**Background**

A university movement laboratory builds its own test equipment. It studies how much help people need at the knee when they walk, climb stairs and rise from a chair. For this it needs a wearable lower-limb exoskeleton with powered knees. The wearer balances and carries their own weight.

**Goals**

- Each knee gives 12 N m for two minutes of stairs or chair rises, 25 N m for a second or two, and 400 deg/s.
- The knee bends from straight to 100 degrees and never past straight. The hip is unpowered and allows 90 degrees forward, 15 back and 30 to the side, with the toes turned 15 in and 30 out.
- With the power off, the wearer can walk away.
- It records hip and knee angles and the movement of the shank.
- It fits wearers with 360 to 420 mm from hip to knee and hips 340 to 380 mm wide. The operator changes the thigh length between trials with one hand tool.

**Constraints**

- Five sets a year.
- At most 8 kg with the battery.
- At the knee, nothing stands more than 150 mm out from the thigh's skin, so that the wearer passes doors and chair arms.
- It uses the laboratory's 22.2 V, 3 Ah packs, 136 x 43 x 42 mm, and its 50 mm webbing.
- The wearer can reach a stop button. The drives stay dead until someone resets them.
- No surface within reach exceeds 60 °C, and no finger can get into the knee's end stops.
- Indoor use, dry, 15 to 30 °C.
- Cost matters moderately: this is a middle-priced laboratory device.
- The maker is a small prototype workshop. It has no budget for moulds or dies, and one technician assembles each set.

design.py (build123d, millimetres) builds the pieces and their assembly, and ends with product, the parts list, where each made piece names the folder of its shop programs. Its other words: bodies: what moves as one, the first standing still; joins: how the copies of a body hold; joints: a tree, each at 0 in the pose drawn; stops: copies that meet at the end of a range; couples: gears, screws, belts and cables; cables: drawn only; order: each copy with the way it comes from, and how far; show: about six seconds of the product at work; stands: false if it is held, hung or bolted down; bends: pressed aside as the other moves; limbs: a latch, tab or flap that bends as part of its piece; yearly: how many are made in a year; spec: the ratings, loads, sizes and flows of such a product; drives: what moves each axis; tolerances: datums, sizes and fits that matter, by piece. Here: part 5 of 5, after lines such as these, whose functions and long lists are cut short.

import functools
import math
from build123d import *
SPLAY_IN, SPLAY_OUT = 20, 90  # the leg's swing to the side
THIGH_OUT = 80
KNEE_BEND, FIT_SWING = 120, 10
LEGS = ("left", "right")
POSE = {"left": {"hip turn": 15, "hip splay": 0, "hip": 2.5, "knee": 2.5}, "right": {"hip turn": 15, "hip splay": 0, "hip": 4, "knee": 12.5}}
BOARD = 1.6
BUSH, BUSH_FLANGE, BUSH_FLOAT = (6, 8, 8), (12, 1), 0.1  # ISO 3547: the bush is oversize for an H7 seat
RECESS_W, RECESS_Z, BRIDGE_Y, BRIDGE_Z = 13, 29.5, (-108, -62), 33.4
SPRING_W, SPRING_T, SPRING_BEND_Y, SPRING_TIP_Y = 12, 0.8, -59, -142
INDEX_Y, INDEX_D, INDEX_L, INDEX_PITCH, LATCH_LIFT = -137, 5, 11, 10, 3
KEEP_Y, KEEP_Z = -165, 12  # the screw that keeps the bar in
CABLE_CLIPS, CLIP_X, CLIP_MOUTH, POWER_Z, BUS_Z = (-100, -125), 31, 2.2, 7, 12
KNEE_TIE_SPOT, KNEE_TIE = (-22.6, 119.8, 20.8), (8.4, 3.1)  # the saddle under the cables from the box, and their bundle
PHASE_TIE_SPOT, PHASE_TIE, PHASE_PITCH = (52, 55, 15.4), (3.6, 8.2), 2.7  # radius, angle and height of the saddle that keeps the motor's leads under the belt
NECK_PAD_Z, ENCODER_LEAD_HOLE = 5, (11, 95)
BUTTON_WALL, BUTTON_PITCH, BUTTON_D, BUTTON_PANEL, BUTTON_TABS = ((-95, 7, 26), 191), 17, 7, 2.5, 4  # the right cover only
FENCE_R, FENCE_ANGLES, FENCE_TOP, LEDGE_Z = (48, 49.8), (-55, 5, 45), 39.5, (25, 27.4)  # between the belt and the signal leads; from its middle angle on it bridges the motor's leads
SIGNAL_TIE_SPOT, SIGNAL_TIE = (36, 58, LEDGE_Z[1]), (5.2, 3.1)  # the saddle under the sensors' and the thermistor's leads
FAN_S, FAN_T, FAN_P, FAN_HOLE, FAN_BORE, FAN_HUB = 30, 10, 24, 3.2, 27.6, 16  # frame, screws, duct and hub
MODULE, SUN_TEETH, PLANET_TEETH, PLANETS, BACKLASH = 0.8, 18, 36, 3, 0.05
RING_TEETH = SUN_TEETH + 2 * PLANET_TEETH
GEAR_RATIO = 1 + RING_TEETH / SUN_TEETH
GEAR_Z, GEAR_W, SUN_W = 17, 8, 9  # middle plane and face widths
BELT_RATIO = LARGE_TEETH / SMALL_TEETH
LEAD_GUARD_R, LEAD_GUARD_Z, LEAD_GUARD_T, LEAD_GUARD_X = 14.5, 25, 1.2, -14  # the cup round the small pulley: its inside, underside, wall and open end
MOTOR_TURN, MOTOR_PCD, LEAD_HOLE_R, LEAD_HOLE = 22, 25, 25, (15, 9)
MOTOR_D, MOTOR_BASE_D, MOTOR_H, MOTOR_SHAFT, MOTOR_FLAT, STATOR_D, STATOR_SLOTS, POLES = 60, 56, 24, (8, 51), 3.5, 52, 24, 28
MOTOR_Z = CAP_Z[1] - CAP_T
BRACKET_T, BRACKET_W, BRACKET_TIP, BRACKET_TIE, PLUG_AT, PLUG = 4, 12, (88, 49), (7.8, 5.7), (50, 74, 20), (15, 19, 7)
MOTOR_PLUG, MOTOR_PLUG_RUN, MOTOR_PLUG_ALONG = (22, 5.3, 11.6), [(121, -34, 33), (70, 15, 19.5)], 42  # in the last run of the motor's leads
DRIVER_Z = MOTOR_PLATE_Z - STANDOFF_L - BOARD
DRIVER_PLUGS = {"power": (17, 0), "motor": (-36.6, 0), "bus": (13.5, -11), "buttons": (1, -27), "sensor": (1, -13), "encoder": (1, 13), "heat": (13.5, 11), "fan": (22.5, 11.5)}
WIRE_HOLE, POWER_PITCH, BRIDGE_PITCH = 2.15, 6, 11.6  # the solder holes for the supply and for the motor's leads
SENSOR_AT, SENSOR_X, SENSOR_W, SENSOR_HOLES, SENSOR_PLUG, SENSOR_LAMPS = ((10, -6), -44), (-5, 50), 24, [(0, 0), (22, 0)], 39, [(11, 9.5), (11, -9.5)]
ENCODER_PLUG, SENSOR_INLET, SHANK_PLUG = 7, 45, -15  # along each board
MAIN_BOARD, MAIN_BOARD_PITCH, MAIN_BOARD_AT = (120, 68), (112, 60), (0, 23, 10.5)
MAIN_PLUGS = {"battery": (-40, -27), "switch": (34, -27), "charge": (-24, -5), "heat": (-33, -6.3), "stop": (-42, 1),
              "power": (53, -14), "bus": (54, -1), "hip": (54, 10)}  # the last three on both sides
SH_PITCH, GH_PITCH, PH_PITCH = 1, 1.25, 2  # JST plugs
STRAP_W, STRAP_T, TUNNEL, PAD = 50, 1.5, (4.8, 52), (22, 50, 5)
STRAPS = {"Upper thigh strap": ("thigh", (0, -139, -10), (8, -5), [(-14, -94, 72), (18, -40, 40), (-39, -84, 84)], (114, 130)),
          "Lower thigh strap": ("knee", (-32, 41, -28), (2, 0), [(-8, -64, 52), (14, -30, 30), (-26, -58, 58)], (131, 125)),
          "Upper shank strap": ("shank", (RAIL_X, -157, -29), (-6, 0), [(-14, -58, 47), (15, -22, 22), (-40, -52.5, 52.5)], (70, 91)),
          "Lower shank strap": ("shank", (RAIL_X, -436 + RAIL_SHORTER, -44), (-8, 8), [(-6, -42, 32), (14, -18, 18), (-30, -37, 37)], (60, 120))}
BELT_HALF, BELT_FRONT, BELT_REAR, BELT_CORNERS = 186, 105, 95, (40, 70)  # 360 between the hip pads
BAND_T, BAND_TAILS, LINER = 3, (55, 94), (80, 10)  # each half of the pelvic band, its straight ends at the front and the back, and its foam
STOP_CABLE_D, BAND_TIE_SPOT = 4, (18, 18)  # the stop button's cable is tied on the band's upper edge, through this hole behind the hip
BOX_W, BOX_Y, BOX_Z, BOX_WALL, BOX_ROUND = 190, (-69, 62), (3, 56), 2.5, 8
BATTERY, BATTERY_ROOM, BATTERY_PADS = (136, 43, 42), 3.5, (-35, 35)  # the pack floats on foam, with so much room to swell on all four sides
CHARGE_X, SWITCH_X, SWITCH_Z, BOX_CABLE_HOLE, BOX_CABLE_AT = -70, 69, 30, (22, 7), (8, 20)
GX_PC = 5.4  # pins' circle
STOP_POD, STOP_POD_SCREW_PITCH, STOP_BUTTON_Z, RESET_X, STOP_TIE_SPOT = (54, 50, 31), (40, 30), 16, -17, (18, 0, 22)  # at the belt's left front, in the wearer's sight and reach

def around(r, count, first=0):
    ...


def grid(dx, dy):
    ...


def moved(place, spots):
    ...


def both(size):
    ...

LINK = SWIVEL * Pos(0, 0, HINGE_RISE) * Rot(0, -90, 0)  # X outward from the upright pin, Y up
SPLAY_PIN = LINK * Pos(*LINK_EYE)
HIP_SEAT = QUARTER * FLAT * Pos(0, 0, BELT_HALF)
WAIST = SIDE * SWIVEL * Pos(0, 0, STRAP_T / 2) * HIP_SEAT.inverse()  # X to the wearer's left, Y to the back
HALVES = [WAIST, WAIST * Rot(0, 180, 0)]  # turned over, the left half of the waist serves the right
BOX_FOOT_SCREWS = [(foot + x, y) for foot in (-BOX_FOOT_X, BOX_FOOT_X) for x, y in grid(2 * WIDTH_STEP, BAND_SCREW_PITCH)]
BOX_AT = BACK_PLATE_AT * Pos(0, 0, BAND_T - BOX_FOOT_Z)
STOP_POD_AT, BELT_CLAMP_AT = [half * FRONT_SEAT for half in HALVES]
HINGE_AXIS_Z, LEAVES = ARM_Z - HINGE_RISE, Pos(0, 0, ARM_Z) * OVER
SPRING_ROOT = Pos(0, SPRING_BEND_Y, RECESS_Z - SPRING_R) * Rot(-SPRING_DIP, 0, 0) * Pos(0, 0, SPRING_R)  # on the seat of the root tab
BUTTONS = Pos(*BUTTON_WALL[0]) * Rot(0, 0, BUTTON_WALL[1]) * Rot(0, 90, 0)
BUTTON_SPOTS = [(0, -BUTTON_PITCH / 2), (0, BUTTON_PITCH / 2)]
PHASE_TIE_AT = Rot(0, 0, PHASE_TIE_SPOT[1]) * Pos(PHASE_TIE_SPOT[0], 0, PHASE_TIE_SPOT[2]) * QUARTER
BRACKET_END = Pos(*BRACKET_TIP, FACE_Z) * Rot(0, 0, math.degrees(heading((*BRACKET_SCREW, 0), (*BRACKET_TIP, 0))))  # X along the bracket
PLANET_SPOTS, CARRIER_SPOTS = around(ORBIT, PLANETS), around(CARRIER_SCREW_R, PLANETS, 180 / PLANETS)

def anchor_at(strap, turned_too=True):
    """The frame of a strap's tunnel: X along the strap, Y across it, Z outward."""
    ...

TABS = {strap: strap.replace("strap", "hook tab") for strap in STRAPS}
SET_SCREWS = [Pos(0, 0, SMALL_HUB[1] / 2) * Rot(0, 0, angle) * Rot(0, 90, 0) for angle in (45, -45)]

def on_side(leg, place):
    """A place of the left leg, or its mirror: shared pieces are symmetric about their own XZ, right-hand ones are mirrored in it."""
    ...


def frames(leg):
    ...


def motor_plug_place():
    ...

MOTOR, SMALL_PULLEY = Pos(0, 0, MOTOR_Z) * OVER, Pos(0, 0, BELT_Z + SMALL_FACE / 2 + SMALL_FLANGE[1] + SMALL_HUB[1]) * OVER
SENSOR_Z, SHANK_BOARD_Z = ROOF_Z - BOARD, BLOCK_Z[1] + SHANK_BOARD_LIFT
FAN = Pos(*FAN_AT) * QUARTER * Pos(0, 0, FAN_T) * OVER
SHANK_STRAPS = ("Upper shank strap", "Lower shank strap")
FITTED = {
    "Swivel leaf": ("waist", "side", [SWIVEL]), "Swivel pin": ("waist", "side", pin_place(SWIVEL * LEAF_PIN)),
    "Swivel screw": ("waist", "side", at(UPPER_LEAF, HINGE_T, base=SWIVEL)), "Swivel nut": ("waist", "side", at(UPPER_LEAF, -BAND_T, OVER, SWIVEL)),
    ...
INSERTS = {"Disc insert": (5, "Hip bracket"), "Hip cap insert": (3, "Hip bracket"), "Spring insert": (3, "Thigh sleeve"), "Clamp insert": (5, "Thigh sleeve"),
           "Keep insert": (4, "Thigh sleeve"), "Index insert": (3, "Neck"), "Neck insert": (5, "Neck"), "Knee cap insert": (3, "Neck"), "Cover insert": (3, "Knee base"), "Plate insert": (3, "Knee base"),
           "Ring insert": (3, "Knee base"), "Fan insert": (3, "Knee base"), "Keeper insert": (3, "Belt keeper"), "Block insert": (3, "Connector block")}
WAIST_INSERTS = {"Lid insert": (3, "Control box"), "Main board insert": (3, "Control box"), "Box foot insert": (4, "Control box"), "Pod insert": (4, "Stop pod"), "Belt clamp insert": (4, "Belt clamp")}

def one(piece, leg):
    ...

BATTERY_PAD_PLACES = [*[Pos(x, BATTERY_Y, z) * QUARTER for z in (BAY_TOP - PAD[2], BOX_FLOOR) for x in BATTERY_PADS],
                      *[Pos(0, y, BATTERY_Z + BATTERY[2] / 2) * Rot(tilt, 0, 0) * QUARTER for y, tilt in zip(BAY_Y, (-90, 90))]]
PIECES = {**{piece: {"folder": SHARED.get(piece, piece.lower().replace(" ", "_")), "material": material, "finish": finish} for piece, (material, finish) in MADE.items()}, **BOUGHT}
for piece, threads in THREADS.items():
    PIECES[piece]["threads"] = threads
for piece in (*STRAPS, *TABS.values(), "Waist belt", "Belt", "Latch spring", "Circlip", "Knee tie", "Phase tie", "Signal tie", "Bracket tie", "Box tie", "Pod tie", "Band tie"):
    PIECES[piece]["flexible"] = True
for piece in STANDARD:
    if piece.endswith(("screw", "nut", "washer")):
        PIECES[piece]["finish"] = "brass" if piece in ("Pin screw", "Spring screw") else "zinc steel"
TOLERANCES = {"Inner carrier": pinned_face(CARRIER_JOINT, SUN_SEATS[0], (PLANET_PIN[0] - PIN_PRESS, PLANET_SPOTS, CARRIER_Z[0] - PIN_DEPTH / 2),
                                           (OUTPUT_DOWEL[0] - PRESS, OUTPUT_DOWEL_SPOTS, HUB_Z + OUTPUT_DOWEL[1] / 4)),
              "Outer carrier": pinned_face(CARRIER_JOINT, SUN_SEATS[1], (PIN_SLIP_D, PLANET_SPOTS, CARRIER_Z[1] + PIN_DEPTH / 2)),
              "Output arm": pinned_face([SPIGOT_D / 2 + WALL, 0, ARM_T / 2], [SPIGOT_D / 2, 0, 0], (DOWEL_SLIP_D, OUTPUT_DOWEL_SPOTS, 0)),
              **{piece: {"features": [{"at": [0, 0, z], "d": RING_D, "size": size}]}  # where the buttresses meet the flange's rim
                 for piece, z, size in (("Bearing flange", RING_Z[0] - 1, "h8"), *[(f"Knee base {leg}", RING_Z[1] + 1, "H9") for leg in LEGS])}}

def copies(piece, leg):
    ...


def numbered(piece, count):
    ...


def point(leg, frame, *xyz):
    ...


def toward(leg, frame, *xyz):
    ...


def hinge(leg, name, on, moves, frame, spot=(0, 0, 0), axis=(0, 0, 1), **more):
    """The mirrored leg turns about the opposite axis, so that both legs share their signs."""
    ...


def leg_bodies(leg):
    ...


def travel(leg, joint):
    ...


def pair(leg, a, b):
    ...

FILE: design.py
def leg_joints(leg):
    other = LEGS[leg == "left"]
    # the three axes of the hip and the shank's hinge are free, and the wearer's leg moves them
    return [hinge(leg, "hip turn", "waist", "hip link", "side", tuple(LINK.position), (0, 1, 0), range=travel(leg, "hip turn"), holds_by="load"),
            hinge(leg, "hip splay", "hip link", "hip fork", "link", tuple(SPLAY_PIN.position), (-1, 0, 0), range=travel(leg, "hip splay"), after={f"{other} hip splay": SPLAY_IN + 10}, holds_by="load"),
            hinge(leg, "hip", "hip fork", "thigh", "hip", (0, 0, -4), (0, 0, -1), range=travel(leg, "hip"), holds_by="load"),
            # the index pin sets the length in steps and the clamp screw takes out the play; the screw is slackened half a turn before the latch is lifted
            {"name": f"{leg} thigh length", "type": "slide", "on": f"{leg} thigh", "moves": f"{leg} knee unit", "at": point(leg, "thigh", 0, INDEX_Y, KEEP_Z), "axis": toward(leg, "thigh", 0, -1, 0),
             "range": [0, THIGH_OUT], "after": {f"{leg} latch": LATCH_LIFT}, "holds_by": pair(leg, "Clamp screw", "Index plate")},
            hinge(leg, "knee", "knee unit", "arm", "knee", (0, 0, GEAR_Z), range=travel(leg, "knee")),
            hinge(leg, "shank fit", "arm", "shank", "hinge", (0, 0, HINGE_AXIS_Z), (0, 1, 0), range=[-FIT_SWING, FIT_SWING], holds_by="load"),
            hinge(leg, "sun", "knee unit", "sun", "knee", (0, 0, GEAR_Z)),
            hinge(leg, "rotor", "knee unit", "rotor", "pod", (0, 0, MOTOR_Z - MOTOR_H / 2)),
            *[hinge(leg, f"planet {k + 1}", "arm", f"planet {k + 1}", "arm", (*spot, GEAR_Z)) for k, spot in enumerate(PLANET_SPOTS)]]


def leg_stops(leg):
    turn_stops = [*copies("Swivel leaf", leg), f"Pelvic band-{LEGS.index(leg) + 1}"]
    return [*[{"joint": f"{leg} hip turn", "at": end, "between": [*copies("Hip bracket", leg), stop]} for end, stop in zip(travel(leg, "hip turn"), turn_stops)],
            *[{"joint": f"{leg} hip splay", "at": end, "between": pair(leg, "Hip bracket", "Hip link")} for end in travel(leg, "hip splay")],
            *[{"joint": f"{leg} hip", "at": end, "between": pair(leg, "Hip stop pin", "Hip bracket")} for end in travel(leg, "hip")],
            *[{"joint": f"{leg} thigh length", "at": end, "between": pair(leg, "Keep screw", "Neck")} for end in (0, THIGH_OUT)],
            *[{"joint": f"{leg} knee", "at": end, "between": pair(leg, "Output arm", "Knee base")} for end in travel(leg, "knee")],
            *[{"joint": f"{leg} shank fit", "at": end, "between": pair(leg, "Connector core", "Output arm")} for end in (-FIT_SWING, FIT_SWING)]]


def leg_couples(leg):
    return [{"follows": f"{leg} sun", "drive": f"{leg} knee", "ratio": GEAR_RATIO, "between": pair(leg, "Sun shaft", "Planet"), "planet": True},
            *[{"follows": f"{leg} planet {k + 1}", "drive": f"{leg} knee", "ratio": -RING_TEETH / PLANET_TEETH, "between": [planet, *copies("Ring gear", leg)], "planet": True}
              for k, planet in enumerate(copies("Planet", leg))],
            {"follows": f"{leg} rotor", "drive": f"{leg} sun", "ratio": BELT_RATIO, "between": pair(leg, "Small pulley", "Large pulley"), "belt": copies("Belt", leg)[0]}]


def leg_latch(leg):
    """The spring's blade bends up at its root, and takes the pin out of the plate."""
    root = hinge(leg, "latch", "thigh", "thigh", "thigh", (0, SPRING_BEND_Y - 1, RECESS_Z + SPRING_T / 2), (-1, 0, 0))
    return {"name": root["name"], "of": copies("Latch spring", leg)[0], "box": [[SPRING_TIP_Y - 1, -SPRING_W, RECESS_Z - 1], [SPRING_BEND_Y - 1, SPRING_W, RECESS_Z + 2]],
            "at": root["at"], "axis": root["axis"], "range": [0, LATCH_LIFT], "with": copies("Index pin", leg) + copies("Pin screw", leg)}


# Every screw in a metal thread goes in with medium thread locker, and the magnet holder and the magnets are bonded with a retainer good to 175 C
LEG_JOINS = {"press": [*[(insert, host) for insert, (_, host) in INSERTS.items()], ("Neck dowel", "Neck"), ("Ring dowel", "Ring gear"),
                       ("Hinge pin", "Hinge upper leaf"), ("Hinge bush", "Hinge lower leaf"), ("Swivel pin", "Swivel leaf"), ("Swivel bush", "Hip link"), ("Splay pin", "Hip link"), ("Splay bush", "Hip bracket"),
                       ("Planet pin", "Inner carrier"), ("Arm dowel", "Inner carrier"), ("Needle cup", "Planet"), ("Sun bearing inner ring", "Sun shaft"),
                       ("Main bearing outer ring", "Bearing flange"), ("Hip bearing outer ring", "Hip bracket", "Hip disc"),
                       ("Main bearing inner ring", "Inner carrier", "Outer carrier")],
             "glue": [("Hip stop pin", "Thigh sleeve"), ("Hip magnet", "Hip axle"), ("Knee magnet", "Inner carrier"), ("Rotor magnet", "Magnet holder"), ("Magnet holder", "Motor rotor"), ("Stop pad", "Knee base"), ("Thermistor plug", "Lead bracket"),
                      ("Upper thigh pad", "Thigh sleeve"), ("Lower thigh pad", "Neck"), ("Shank pad", "Shank rail"), ("Hip pad", "Hip encoder cap")],
             "sew": [(tab, strap) for strap, tab in TABS.items()],
             "linked": [("Strap loop", *SHANK_STRAPS)],  # each shank strap's rear end is folded round its loop and box-stitched to itself over 60 mm or more
             "snap": [("Cap guard", "Motor cap")],
             "tie": [("Knee tie", "Knee base"), ("Phase tie", "Knee base"), ("Signal tie", "Knee base"), ("Bracket tie", "Lead bracket")],
             "solder": [("Heel-strike sensor", "Shank sensor board")]}


def leg_joins(leg):
    joins = []
    for how, rows in LEG_JOINS.items():
        for piece, *hosts in rows:
            hosts = [copy for host in hosts for copy in copies(host, leg)]
            joins += [[copy, hosts[k % len(hosts)], how] for k, copy in enumerate(copies(piece, leg))]
    return joins


BOX_FOOT_INSERTS, BATTERY_PAD_COPIES = numbered("Box foot insert", len(BOX_FOOT_SCREWS)), numbered("Battery pad", len(BATTERY_PAD_PLACES))
WAIST_JOINS = [*[[copy, f"{host}-1", "press"] for insert, (_, host) in WAIST_INSERTS.items() for copy in (BOX_FOOT_INSERTS if insert == "Box foot insert" else numbered(insert, 4))],
               *[[copy, band, "press"] for leg, band in zip(LEGS, numbered("Pelvic band", 2)) for copy in copies("Swivel nut", leg)],
               *[[copy, "Control box-1", "tie"] for copy in numbered("Box tie", 2)], ["Pod tie-1", "Stop pod-1", "tie"], ["Band tie-1", "Pelvic band-1", "tie"], ["Main switch-1", "Control box-1", "snap"],
               ["Charge socket core-1", "Charge socket-1", "crimp"],  # as it is sold
               *[[copy, "Box lid-1" if k < 2 else "Control box-1", "glue"] for k, copy in enumerate(BATTERY_PAD_COPIES)], *[[f"Band liner-{k}", f"Pelvic band-{k}", "glue"] for k in (1, 2)]]
OUT, IN = (0, 0, 1), (0, 0, -1)

def leg_order(leg):
    def names(items):  # a piece, a piece with the number of one copy, or a group
        return [name for item in items for name in ([copies(item[0], leg)[item[1]]] if isinstance(item, tuple) else [f"@{leg} {item[1:]}"] if item[0] == "@" else copies(item, leg))]

    def put(*items, way=None, far=30, frame="knee", path=None, **more):
        moves = {"path": [toward(leg, frame, *move) for move in path]} if path else {"from": toward(leg, frame, *way), "travel": far} if way else {}
        return {"put": names(items), **moves, **more}

    def group(name, first, *steps):
        return {"group": f"{leg} {name}", "steps": [put(first), *steps]}

    def bearing(where, k, way):
        return put((f"{where} bearing outer ring", k), (f"{where} bearing inner ring", k), way=way, far=40)

    def planet(k):  # it slides in from the side, under the sun's upper bearing, and its pin is pressed home through it and its shims
        return [put(("Inner shim", k), way=OUT), put(f"@planet {k + 1}", way=(*around(1, PLANETS)[k], 0), frame="arm"), put(("Outer shim", k), way=OUT), put(("Planet pin", k), way=OUT)]

    def encoder(joint):
        return group(f"{joint.lower()} encoder", f"{joint} encoder cap", put(f"{joint} encoder board", way=OUT), put(f"{joint} encoder screw", way=OUT))

    def grip(strap, where, k=0):
        place, frame = Plane(anchor_at(strap)), STRAPS[strap][0]
        return [put(strap, in_place="threaded"), put(TABS[strap], in_place="wound"), put((f"{where} grip plate", k), way=tuple(place.x_dir), frame=frame),
                put((f"{where} grip screw", 2 * k), (f"{where} grip screw", 2 * k + 1), way=tuple(-place.z_dir), far=15, frame=frame), put((f"{where} pad", k), way=tuple(-place.z_dir), far=10, frame=frame)]

    def pinned(where, fork, knuckle, frame):
        name = where.lower()
        return [group(f"{name} knuckle", knuckle, *[put((f"{where} bush", k), way=tuple(Plane(place).z_dir), far=15, frame=frame) for k, place in enumerate(FITTED[f"{where} bush"][2])]),
                group(name, fork, put(f"@{name} knuckle", way=tuple(Plane(FITTED[fork][2][0]).z_dir), frame=frame), put(f"{where} pin", way=(0, 1, 0), far=50, frame=frame))]

    root, wall = tuple(Plane(SPRING_ROOT).z_dir), tuple(Plane(BUTTONS).z_dir)
    buttons = [{"put": [f"Button body-{k + 1}", cap], "from": toward(leg, "knee", *wall), "travel": 25} for k, cap in enumerate(("Blue button-1", "Yellow button-1"))]
    buttons += [{"put": numbered("Button nut", 2), "from": toward(leg, "knee", *[-v for v in wall]), "travel": 20}]
    return [
        *[group(f"planet {k + 1}", ("Planet", k), put(("Needle cup", k), ("Needles", k), way=OUT)) for k in range(PLANETS)],
        # both bearings are pressed onto the bare sun shaft by their inner rings; their outer rings then slide into the carrier's halves
        group("sun", "Sun shaft", bearing("Sun", 0, IN), bearing("Sun", 1, OUT)),
        group("gearbox", "Inner carrier", put("Knee magnet", way=IN), put("Arm dowel", way=IN), put("@sun", way=OUT),
              *[step for k in range(PLANETS) for step in planet(k)], put("Outer carrier", way=OUT), put("Carrier screw", way=OUT),
              bearing("Main", 0, IN), bearing("Main", 1, OUT), put("Ring gear", way=OUT, far=40), put(("Bearing flange", 0), way=IN, far=40), put(("Bearing flange", 1), way=OUT), put("Ring dowel", way=OUT, far=40),
              put("Pulley spacer", way=OUT), put("Key", frame="sun", path=[(2.5, 0, 0), (0, 0, 20)])),
        *pinned("Hinge", "Hinge upper leaf", "Hinge lower leaf", "hinge"), *pinned("Swivel", "Swivel leaf", "Hip link", "side"),
        group("arm", "Output arm", put("@hinge", way=IN), put("Upper leaf screw", way=IN), put("Leaf nut", way=OUT)),
        group("neck", "Neck", put("Neck insert", "Index insert", way=OUT), put("Knee cap insert", way=IN), put("Neck dowel", way=OUT), put("Index plate", way=OUT), put("Index screw", way=OUT)),
        group("motor plate", "Motor plate", put("Standoff", way=IN), put("Standoff screw", way=OUT)),
        # the driver's power and motor leads are soldered in, and its other leads plugged in, on the bench
        group("motor pod", "Motor cap", put("Motor stator", "Motor rotor", way=IN), put("Motor screw", way=OUT), put("Small pulley", way=IN, far=40),
              *[put(("Set screw", k), way=tuple(Plane(SMALL_PULLEY * screw).z_dir), far=45, frame="pod") for k, screw in enumerate(SET_SCREWS)],
              put("Motor collar", way=IN, far=60), put("@motor plate", way=IN, far=40), put("Tie screw", way=IN, far=70), put("Magnet holder", way=IN), put("Rotor magnet", way=IN),
              put("Lead guard", way=IN), put("Guard screw", way=IN), put("Driver board", way=IN), put("Driver screw", way=IN)),
        group("keeper", "Belt keeper", put("Keeper insert", way=OUT)),
        group("cover", "Knee cover", put("@keeper", way=IN, far=40), put("Keeper screw", way=OUT), put("Thigh sensor board", way=IN, far=40), put("Sensor screw", way=OUT), put("Sensor nut", way=IN, far=40),
              *(buttons if leg == "right" else [])),
        encoder("Knee"),
        group("connector", "Connector block", put("Block insert", way=IN), put("Shank sensor board", way=OUT), put("Heel-strike sensor", way=OUT), put("Shank sensor screw", way=OUT)),
        group("knee", "Knee base", put("Ring insert", "Cover insert", "Plate insert", "Fan insert", way=OUT, far=50), put("Stop pad", way=IN), put("Fan frame", "Fan rotor", way=OUT, far=50), put("Fan screw", way=OUT, far=50),
              put("@gearbox", way=OUT, far=70), put("Ring screw", way=OUT, far=50),
              put("@arm", way=IN), put("Arm screw", way=IN), put("@neck", way=IN, far=50), put("Neck washer", way=OUT, far=50), put("Neck screw", way=OUT, far=50),
              put("Large pulley", way=OUT), put("Circlip", way=OUT), put("@motor pod", way=OUT, far=50), put("Belt", in_place="wound"), put("Plate screw", way=OUT, far=50),
              put("Knee tie", "Phase tie", "Signal tie", in_place="tied"), put("@knee encoder", way=IN), put("Knee cap screw", way=IN),
              put("@cover", way=OUT, far=70), put("Cover screw", "Cap guard", way=OUT), put("Lead bracket", way=OUT), put("Bracket screw", "Thermistor plug", "Motor plug", way=OUT), put("Bracket tie", in_place="tied"),
              put("Connector core", way=(1, 0, 0), far=40, frame="hinge"), put("Lower leaf screw", way=IN), put("Core nut", way=OUT), put("@connector", way=OUT), put("Block screw", way=IN),
              put("Shank rail", way=IN), put("Rail washer", way=IN), put("Rail screw", way=IN, far=40)),
        group("thigh", "Thigh sleeve", put("Clamp insert", way=OUT), put("Spring insert", way=root, frame="thigh"), put("Keep insert", way=(1, 0, 0)), put("Hip stop pin", way=IN),
              put("Hip axle", way=OUT), put("Flange screw", "Hip magnet", way=IN), put("@knee", way=(0, -1, 0), far=140), put("Keep screw", way=(1, 0, 0)),
              put("Index pin", way=OUT), put("Latch spring", path=[(0, 0, 2.5), (0, 110, 0)]), put("Spring screw", way=root, frame="thigh"), put("Pin screw", "Clamp screw", way=OUT)),
        group("outer disc", "Hip disc", bearing("Hip", 1, IN)),
        encoder("Hip"),
        group("leg", "Hip bracket", put("Disc insert", way=OUT), put("Hip cap insert", way=IN), bearing("Hip", 0, OUT),
              *[put(("Splay bush", k), path=[(side * BUSH[2], 0, 0), (0, 25, 0)], frame="hip") for k, side in enumerate((-1, 1))],
              put("@thigh", way=OUT, far=60), put("@outer disc", way=OUT), put("Axle washer", way=OUT), put("Disc screw", "Axle screw", way=OUT), put("@hip encoder", way=IN), put("Hip cap screw", way=IN), put("Hip pad", way=IN),
              *grip("Upper thigh strap", "Upper thigh"), *grip("Lower thigh strap", "Lower thigh"), *grip(SHANK_STRAPS[0], "Shank"), *grip(SHANK_STRAPS[1], "Shank", 1), put("Strap loop", in_place="threaded"))]


def brought(frame, names, way, far=60, then=None):
    """then: a second move on the way out."""
    turn = lambda move, by=1: [round(by * v, 4) for v in (frame * Pos(*move)).position - frame.position]
    return {"put": names, **({"path": [turn(way, far), turn(then)]} if then else {"from": turn(way), "travel": far})}


in_box, in_pod = functools.partial(brought, BOX_AT), functools.partial(brought, STOP_POD_AT)
FRONT_PIECES = [("@stop pod", STOP_POD_AT), ("@belt clamp", BELT_CLAMP_AT)]


def hang(leg):
    """The swivel is screwed to the band, and the leg is pinned to its link."""
    side, hip = [on_side(leg, frames(leg)[frame]) for frame in ("side", "hip")]
    return [brought(side, [f"@{leg} swivel"], OUT, 30), brought(side, copies("Swivel screw", leg), OUT, 30),
            {"put": [f"@{leg} leg"], "from": toward(leg, "hip", 0, -0.6, 0.8), "travel": 80}, brought(hip, copies("Splay pin", leg), (-1, 0, 0), 50)]


WAIST_ORDER = [{"group": "lid", "steps": [{"put": ["Box lid-1"]}, in_box(BATTERY_PAD_COPIES[:2], IN)]},
               {"group": "box", "steps": [{"put": ["Control box-1"]}, in_box(numbered("Lid insert", 4) + numbered("Main board insert", 4), OUT), in_box(BOX_FOOT_INSERTS, IN, 15),
                                          in_box(["Main board-1"], OUT), in_box(numbered("Main board screw", 4), OUT), {"put": numbered("Box tie", 2), "in_place": "tied"},
                                          in_box(["Charge socket-1", "Charge socket core-1", "Charge socket pins-1"], (0, -1, 0), 15), in_box(["Charge socket nut-1", "Main switch-1"], (0, 1, 0)),
                                          in_box(BATTERY_PAD_COPIES[2:], OUT), in_box(["Battery-1"], OUT), in_box(["@lid"], OUT), in_box(numbered("Lid screw", 4), OUT)]},
               {"group": "stop pod", "steps": [{"put": ["Stop pod-1"]}, in_pod(numbered("Pod insert", 4), IN, 15), in_pod(["Button body-3", "Reset button-1"], OUT, 25), in_pod(["Button nut-3"], IN, 35),
                                               in_pod(["Stop button body-1", "Stop button head-1"], (0, 1, 0)), in_pod(["Stop button nut-1"], (0, -1, 0), 20, (0, 0, -35)), in_pod(["Stop button contacts-1"], IN),
                                               {"put": ["Pod tie-1"], "in_place": "tied"}]},
               {"group": "belt clamp", "steps": [{"put": ["Belt clamp-1"]}, brought(BELT_CLAMP_AT, numbered("Belt clamp insert", 4), IN, 15)]},
               {"group": "belt", "steps": [{"put": ["Buckle socket-1", "Buckle plug-1"]}, {"put": numbered("Waist belt", 2), "in_place": "threaded"}]},  # each half is captive in its ladder lock
               *[{"group": f"{leg} band", "steps": [{"put": [band]}, brought(half * HIP_SEAT, copies("Swivel nut", leg), IN, 15)]} for leg, half, band in zip(LEGS, HALVES, numbered("Pelvic band", 2))],
               {"put": ["Back plate-1"]}, in_box(["@box"], OUT, 30), *[in_box([f"@{leg} band"], IN, 30) for leg in LEGS], in_box(numbered("Box screw", len(BOX_FOOT_SCREWS)), IN, 20),
               brought(WAIST, ["@belt"], (0, -1, 0)),
               *[step for k, (group, seat) in enumerate(FRONT_PIECES) for step in (brought(seat, [group], OUT, 30), brought(seat, numbered("Band screw", 8)[4 * k:4 * k + 4], IN, 20))],
               *[step for leg in LEGS for step in hang(leg)], {"put": ["Band tie-1"], "in_place": "tied"}, {"put": numbered("Band liner", 2), "in_place": "wound"}]


def stride(left, right, seconds=0.6):
    """For both legs, from straight: hip and knee, then any swing to the side and turn of the toes outward."""
    joints = ("hip", "knee", "hip splay", "hip turn")
    return {"move": {f"{leg} {joint}": angle - POSE[leg][joint] for leg, angles in zip(LEGS, (left, right)) for joint, angle in zip(joints, (*angles, 0, 0))}, "seconds": seconds}


GAIT = [(25, 5), (8, 15), (-12, 8), (-5, 40), (22, 62)]  # heel strike, stance, push off, toe off, swing


def each_leg(make):
    return [item for leg in LEGS for item in make(leg)]


def cable(d, colour, corners):
    """A cable through corners (body, point), each rounded to three diameters."""
    spots = [Vector(spot) for _, spot in corners]
    ways = [(b - a).normalized() for a, b in zip(spots, spots[1:])]
    through = [(corners[0][0], spots[0], ways[0])]
    for (body, _), spot, before, after in zip(corners[1:], spots[1:], ways, ways[1:]):
        reach = max(3 * d * math.tan(math.radians(before.get_angle(after)) / 2), 2)
        through += [(body, spot - before * reach, before), (body, spot + after * reach, after)]
    through.append((corners[-1][0], spots[-1], ways[-1]))
    return {"d": d, "finish": f"{colour} rubber", "through": [[body, [round(v, 2) for v in spot], [round(v, 3) for v in way]] for body, spot, way in through]}


def pin_row(place, x, y):
    """The step from a socket's pin 1 to its pin 2, on a board that lies at that place."""
    return (place * Pos(x, y)).position - place.position


def flat_lead(d, colours, corners, first=None, last=None):
    """Wires that lie side by side through the corners, from pin 1 on. first, last: the row of pins at that end."""
    spots = [Vector(spot) for _, spot in corners]
    ways = [(b - a).normalized() for a, b in zip(spots, spots[1:])]
    across = [ways[0].cross(ways[1]).normalized()]
    for before, after in zip(ways, ways[1:] + ways[-1:]):
        across.append(across[-1] - before * across[-1].dot(before + after) / before.dot(before + after))
    rows = [(end, near, row) for end, near, row in ((0, 1, first), (-1, -2, last)) if row is not None]
    if sum(across[end].dot(row) for end, _, row in rows) < 0:
        across = [-shift for shift in across]
    for end, near, row in rows:
        across[end], across[near] = row / d, row.normalized()
    return [cable(d, colour, [(body, spot + shift * d * (k - (len(colours) - 1) / 2)) for (body, _), spot, shift in zip(corners, spots, across)]) for k, colour in enumerate(colours)]


def on_waist(frame, *spots):
    return [("waist", (frame * Pos(*spot)).position) for spot in spots]


on_box, on_stop_pod = functools.partial(on_waist, BOX_AT), functools.partial(on_waist, STOP_POD_AT)
LEAD_D, CORE_D, BUS_D, PHASE_D = 0.8, 2.4, 3, 2.6  # a wire for the 1 mm and 1.25 mm plugs, a power core, the CAN cable, a motor lead
BOX_CABLE_Y = {"stop": 1.7, "power": 6.2, "bus": 10.3, "hip": 14}  # side by side in the box's hole
ENCODER_COLOURS = ("#b8323c", "#d9d9dc", "#4f86d0", "#d9d9dc", "#b8323c")


def into_main(plug, level, side=1, dx=0, dy=0):
    x, y = MAIN_PLUGS[plug]
    return on_box(*[(side * x + dx, y + MAIN_BOARD_AT[1] + dy, z) for z in (level, MAIN_BOARD_AT[2] + BOARD + 4)])


def leg_cables(leg):
    side = -1 if leg == "left" else 1  # the box's X runs to the wearer's right
    bodies = {"side": "waist", "link": f"{leg} hip link", "hip": f"{leg} hip fork", "thigh": f"{leg} thigh", "knee": f"{leg} knee unit", "pod": f"{leg} knee unit", "shank": f"{leg} shank"}
    board_top, lead_z = DRIVER_Z + BOARD, LEAD_GUARD_Z - 2.6

    def on(frame, *spots):
        return [(bodies[frame], point(leg, frame, *spot)) for spot in spots]

    def of(piece, frame, *spots):
        return [(bodies[frame], (one(piece, leg) * Pos(*spot)).position) for spot in spots]

    def pins(piece, x, y=0):
        """The leads' ways are mirrored on the right leg, but the boards are not."""
        return pin_row(one(piece, leg), x, y)

    def down_to(plug, level):
        return of("Driver board", "knee", *[(*DRIVER_PLUGS[plug], z) for z in (level - DRIVER_Z, BOARD + 4)])

    def into_driver(plug, layer):
        """From the back, under the lead guard; a socket on the far side is reached round its sleeve."""
        level = lead_z + layer * (LEAD_D + 0.1)
        detour = on("pod", (12, 4, level)) if DRIVER_PLUGS[plug][1] * side < 0 else []
        return on("pod", (9, -28, level)) + detour + down_to(plug, level)

    def from_box(plug, level, shift=0, pin=0):
        y = BOX_CABLE_Y[plug] + shift
        return into_main(plug, level, side, dy=pin)[::-1] + on_box((side * 67, y, level), (side * 80, y, BOX_CABLE_AT[1]), (side * 112, y, BOX_CABLE_AT[1]))

    def down_the_thigh(z, x):
        """With a loop above the hip for its three swings and for the thigh's length; x: its place on the saddle in the knee."""
        x, level = KNEE_TIE_SPOT[0] + x, KNEE_TIE_SPOT[2] + BUS_D / 2
        return (on("side", (120, 124, z - 38), (119, 195, z - 31)) + on("link", (74, 195, z)) + on("hip", (70, 21, z))
                + on("thigh", (61, -22, z), (47, -58, z), (CLIP_X, CABLE_CLIPS[0] + 14, z), (CLIP_X, CABLE_CLIPS[1] - 12, z), (46, -160, z), (50, -183, z + 2))
                + on("knee", (x + 9, 149, level), (x, 126, level), (x, 113, level)))

    def along_the_rear(lift):
        """Behind the fence, over its ledge and through the tie."""
        x, y, z = SIGNAL_TIE_SPOT
        return on("knee", *[(*spot, z + lift) for spot in ((48.5, 24.5), (x, 39.5), (x, y + 11))])

    def power(k):
        """Pin 1, the return, goes to pin 1 on both legs."""
        hole_at = (DRIVER_PLUGS["power"][0], DRIVER_PLUGS["power"][1] - k * POWER_PITCH / 2)
        return (from_box("power", 38, side * k * CORE_D / 2, side * k * CORE_D) + down_the_thigh(POWER_Z + k * CORE_D / 2, k * CORE_D / 2 - BUS_D / 2)
                + on("pod", (*hole_at, KNEE_TIE_SPOT[2] + BUS_D / 2), (*hole_at, board_top)))

    def round_the_bracket(x, z):
        return on("knee", *[(BRACKET_END * Pos(x, y, z)).position for y in (17, -17)])

    def phase(k):
        """From the motor to the plug, and from the plug to the driver."""
        x, y, _ = (Rot(0, 0, MOTOR_TURN) * Pos(LEAD_HOLE_R + 1.5, 2.8 * k)).position
        step, hole_at = PHASE_PITCH * k, (DRIVER_PLUGS["motor"][0], DRIVER_PLUGS["motor"][1] - BRIDGE_PITCH * k)
        raised = lambda *spots: on("knee", *[(x, y, z + step) for x, y, z in spots])
        tie = [(PHASE_TIE_AT * Pos(along, 0, PHASE_TIE[1] / 2)).position for along in (-14, 9)]
        beside_the_others = on("pod", (hole_at[0] + (3.4, -3.2)[k], -BRIDGE_PITCH - 1, 22)) if k < 1 else []
        plug, socket = [(motor_plug_place() * Pos(along, 0)).position for along in both(MOTOR_PLUG[0] - 8)]
        return [on("pod", (x, y, MOTOR_Z), (x, y, 88 + step)) + raised((12, 107, 86), (70, 74, 62)) + round_the_bracket(BRACKET_W / 2 + PHASE_PITCH / 2, PHASE_TIE[1] / 2 + step) + raised(MOTOR_PLUG_RUN[0], plug),
                raised(socket, MOTOR_PLUG_RUN[1], (50, 17, MOTOR_PLUG_RUN[1][2]), *tie) + beside_the_others + on("pod", (*hole_at, 22), (*hole_at, board_top))]

    def ribbon(k):
        loop, step = [(72, -17, -21), (113, -39, -16), (120, -26, -10), (55, 13, -10), (62, 70, -12)], LEAD_D * k
        return (of("Hip encoder board", "hip", (ENCODER_PLUG + 3, SH_PITCH * k, -1.5), (34, step, -1.5)) + on("hip", *[(x + step, y + step, z) for x, y, z in loop])
                + on("side", (112 + step, 132 + step, -55)) + from_box("hip", 23, -step, -GH_PITCH * k)[::-1])

    probe = moved(Rot(0, 0, MOTOR_TURN), [(LEAD_HOLE_R - 2, 0)])[0]
    half, middle = PLUG[0] / 2, PLUG[2] / 2
    bus = from_box("bus", 29) + down_the_thigh(BUS_Z, CORE_D)
    sleeve = [(25, -82, 76), (55, -138, 55)]
    heat = (of("Thermistor plug", "knee", (half, 0, middle), (half + 7, 0, middle)) + round_the_bracket(BRACKET_W / 2 - 1.5, BRACKET_T + 1.5)
            + on("knee", (106, -14, 34), (72, 17.5, 23), (57, 20, 23.7)) + along_the_rear(2))
    fan = on("knee", *[(FAN * Pos(FAN_S / 2 + out, 0, 1)).position for out in (0, 8)], (-64, 56, 20.5)) + on("pod", (-10, 34, 20.5), (26, 27, 20.5), (27.5, 17, 20.5))
    cables = [*[cable(CORE_D, "black", power(k)) for k in (-1, 1)], cable(BUS_D, "black", bus),
              *flat_lead(LEAD_D, ("yellow", "green", "red", "black"), bus[-1:] + on("pod", (22, 6.5 * side, lead_z)) + down_to("bus", lead_z), last=pins("Driver board", GH_PITCH)),
              *flat_lead(LEAD_D, ("red", "black"), (fan + down_to("fan", 20.5))[::-1], pins("Driver board", GH_PITCH)),
              *[cable(LEAD_D, colour, ribbon(k)) for k, colour in enumerate(ENCODER_COLOURS, -2)],
              *[cable(PHASE_D, "black", run) for k in (-1, 0, 1) for run in phase(k)],
              cable(2, "black", on("pod", (*probe, MOTOR_Z), (*probe, 82)) + on("knee", (22, 90, 83)) + of("Thermistor plug", "knee", (-half - 17, 0, middle), (-half, 0, middle))),
              cable(2, "black", heat), *flat_lead(LEAD_D, ("black", "black"), (heat[-1:] + on("knee", (24, 92, lead_z + 2)) + into_driver("heat", 2))[::-1]),
              *flat_lead(LEAD_D, ENCODER_COLOURS, of("Knee encoder board", "knee", (ENCODER_PLUG + 3, 0, -1.5), (24, 0, -1.5), (40, 0, -2.5)) + on("knee", *[(*ENCODER_LEAD_HOLE, z) for z in (-22, lead_z)]) + into_driver("encoder", 0),
                         pins("Knee encoder board", 0, -SH_PITCH), pins("Driver board", GH_PITCH)),
              *flat_lead(LEAD_D, (*ENCODER_COLOURS, "black"), of("Thigh sensor board", "knee", *[(SENSOR_INLET, 0, z) for z in (-4, LEDGE_Z[1] + 0.5 - SENSOR_Z)]) + on("knee", (57, -5, LEDGE_Z[1] + 0.5))
                         + along_the_rear(0.5) + on("knee", (24, 92, lead_z + 1)) + into_driver("sensor", 1), pins("Thigh sensor board", 0, -SH_PITCH), pins("Driver board", -GH_PITCH)),
              *flat_lead(LEAD_D, ("#e9c327", "#e9c327", "#ee7b22", "#ee7b22", "#d2402f"), of("Thigh sensor board", "knee", (SENSOR_PLUG, 0, BOARD + 4), (SENSOR_PLUG, 0, 23)) + on("knee", (20, -58, 82))
                         + on("shank", *sleeve, (101, -169, 16), (85, -203, 16)) + of("Shank sensor board", "shank", (SHANK_PLUG, 0, 14), (SHANK_PLUG, 0, BOARD + 4)),
                         pins("Thigh sensor board", 0, SH_PITCH), pins("Shank sensor board", 0, SH_PITCH)),
              cable(4.5, "black", on("shank", *[Vector(sleeve[0]) * (1 - t) + Vector(sleeve[1]) * t for t in (0.15, 0.85)])),
              cable(4.5, "black", of("Thigh sensor board", "knee", (SENSOR_PLUG, 0, BOARD + 6.5), (SENSOR_PLUG, 0, 19)))]
    if leg == "right":
        tabs, (x, y) = [(x, y + tab) for x, y in BUTTON_SPOTS[::-1] for tab in (BUTTON_TABS / 2, -BUTTON_TABS / 2)], DRIVER_PLUGS["buttons"]
        ends = (2, 3, 1, 3)  # the yellow button closes pin 2, and the blue one pin 1, to ground on pin 3
        cables += [cable(1, ("grey", "black")[k % 2], on("knee", *[(BUTTONS * Pos(*tab, depth)).position for depth in (-17, -25 - 1.3 * k)], (-76 + 1.1 * k, 42, 24), (-72 + 1.1 * k, 66, 18))
                         + of("Driver board", "knee", *[(x + GH_PITCH * (ends[k] - 2), y - reach, BOARD + 2) for reach in (12, 2)])) for k, tab in enumerate(tabs)]
    return cables


def waist_cables():
    top, end, y = BOX_Y[1], -BATTERY[0] / 2, MAIN_BOARD_AT[1] + MAIN_PLUGS["battery"][1]
    pairs = [cable(*wire) for k, colour in ((-1, "black"), (1, "red")) for wire in (
        (3, colour, on_box((end, -34 - 2 * k, 44), (-82 - 2 * k, -34 - 2 * k, 44), (-82 - 2 * k, y + 2 + 5 * k, 44)) + into_main("battery", 44, dx=3.6 * k)),
        (1, "white", on_box((end, -24, 34 + k / 2), (-76, -24, 34 + k / 2), (-76, -9, 34 + k / 2), (-48, 2, 34 + k / 2)) + into_main("heat", 34 + k / 2, dx=0.6 * k)),
        (1.6, colour, on_box(*[(CHARGE_X + GX_PC / 2 * k, top - BOX_WALL - depth, SWITCH_Z) for depth in (10, 22)]) + into_main("charge", 37 + k, dx=2 * k)),
        (1.5, "red", on_box((SWITCH_X, top - 25, SWITCH_Z + 3.5 * k), (SWITCH_X, 26, SWITCH_Z + 3.5 * k), (44, 16, 42 + k)) + into_main("switch", 42 + k, dx=-1.25 * k)))]
    sheath_z, hole_y = STOP_TIE_SPOT[2] - STOP_CABLE_D / 2, BOX_CABLE_Y["stop"]
    band, edge = BELT_HALF + (STOP_CABLE_D - STRAP_T) / 2 - BAND_T, (STRAP_W + STOP_CABLE_D) / 2
    stop = (on_stop_pod((STOP_TIE_SPOT[0] - 5, 0, sheath_z), (STOP_POD[0] / 2 + 10, 0, sheath_z)) + on_waist(WAIST, (band + 13, -32, edge), (band, -8, edge), (band, 60, edge), (band - 10, 90, -edge))  # slack for the widest setting
            + on_box((-122, hole_y, BOX_CABLE_AT[1]), (-80, hole_y, BOX_CABLE_AT[1])))
    below = STOP_POD[1] / 2 - 34
    tabs = [(x, below, STOP_BUTTON_Z + z) for x, z in grid(8.8, 13.3)]
    inside = [on_stop_pod((x, y, z), (x, y - 5, z), (12, y - 5, sheath_z), (12, -3, sheath_z)) + stop[:1] for x, y, z in tabs]
    inside += [on_stop_pod((RESET_X, tab, STOP_POD[2] - 17), (RESET_X, tab, 3.5), (12, tab, 3.5), (12, 0, sheath_z - 3)) + stop[:1] for tab in both(BUTTON_TABS)]
    return [*pairs, cable(STOP_CABLE_D, "black", stop), *[cable(1, "yellow", corners) for corners in inside],
            *flat_lead(1, ["yellow"] * 6, stop[-1:] + on_box((-68, hole_y, BOX_CABLE_AT[1]), (-63, 16, 26)) + into_main("stop", 26), last=pin_row(BOX_AT, PH_PITCH, 0))]


# Pack, 22.2 V, 40 A: through the 30 A fuse and the 30 A relay, then through a 15 A fuse and two cores of 1.5 mm2 to each driver. Both knees take 14 A at their rated point, and 30 A at the most.
# The motor rail is charged through 47 ohms before the relay closes. A comparator switches two brake resistors onto it at 27 V, and the controller reads pack, rail and the pack's thermistor and sounds a warning, also when the pack falls below 19.2 V.
# The pack is charged in place, 25.2 V and 2 A, through the socket on the box, a 3 A fuse and a diode.
# Logic, 22.2 V, 1 A fuse: through the main switch to the stop circuit and to the 9 V converter of the controller, whose 3.3 V feeds its CAN chip and both hip encoders (ribbons).
# Stop button, two channels in a cable of six cores: one contact drops a holding relay, and with it the motor rail, until the reset button is pressed; the other takes RUN from both drivers, whose bridges then shut off.
# Each driver: three half bridges for the motor's three leads, 7 A rated and 15 A peak, with shunts in two; the rotor's encoder on the board; the CAN cable with RUN, four cores;
# the winding's thermistor through the white plug, by which the driver cuts the current back at 80 C; the fan, 1.5 W, on the motor rail through a 0.5 A fuse.
# Driver's 3.3 V, 1 A: knee encoder, thigh sensor, shank sensor with its heel-strike vane (orange lead), and on the right the two mode buttons. There is no brake.
# Every lead between two boards joins pin 1 to pin 1. Both power cores are black, so the plus core has a red sleeve at each end, inside box and knee
CABLES = waist_cables() + each_leg(leg_cables)

product = {
    "name": "Lower-limb exoskeleton with powered knees",
    "yearly": 5,
    "pieces": PIECES,
    "tolerances": TOLERANCES,
    "bodies": {"waist": ["Waist belt-1"], **leg_bodies("left"), **leg_bodies("right")},
    "joins": WAIST_JOINS + each_leg(leg_joins),
    "joints": each_leg(leg_joints),
    "stops": each_leg(leg_stops),
    "couples": each_leg(leg_couples),
    "limbs": [leg_latch(leg) for leg in LEGS],
    "bends": [[pad, *copies("Output arm", leg)] for leg in LEGS for pad in copies("Stop pad", leg)],
    # 24 : 1 at 90% gives 14 N m at 7 A and 30 at 15 A; the winding's heat leaves with the air that the fan blows through the motor and out of the pod's vents
    "drives": [{"joint": f"{leg} knee", "by": pair(leg, "Motor stator", "Motor rotor"), "rated": 14, "peak": 30, "speed": 460, "brake": False} for leg in LEGS],
    "cables": CABLES,
    "order": each_leg(leg_order) + WAIST_ORDER,
    "show": [stride(GAIT[0], GAIT[2]), stride(GAIT[1], GAIT[4]), stride(GAIT[2], GAIT[0]), stride(GAIT[3], GAIT[1], 0.3), stride(GAIT[4], GAIT[1], 0.4), stride(GAIT[0], GAIT[2]),
             stride((5, 10, 25, 10), (5, 10), 0.8), stride((75, 100), (10, 10), 0.9), stride((75, 100), (75, 100), 0.8),
             {"move": {f"{leg} {joint}": 0 for leg in LEGS for joint in POSE[leg]}, "seconds": 1}],
    "stands": False,  # it is worn: the wearer carries the belt and swings the hips
    "spec": {"grams": 6200, "volts": 22.2},
}
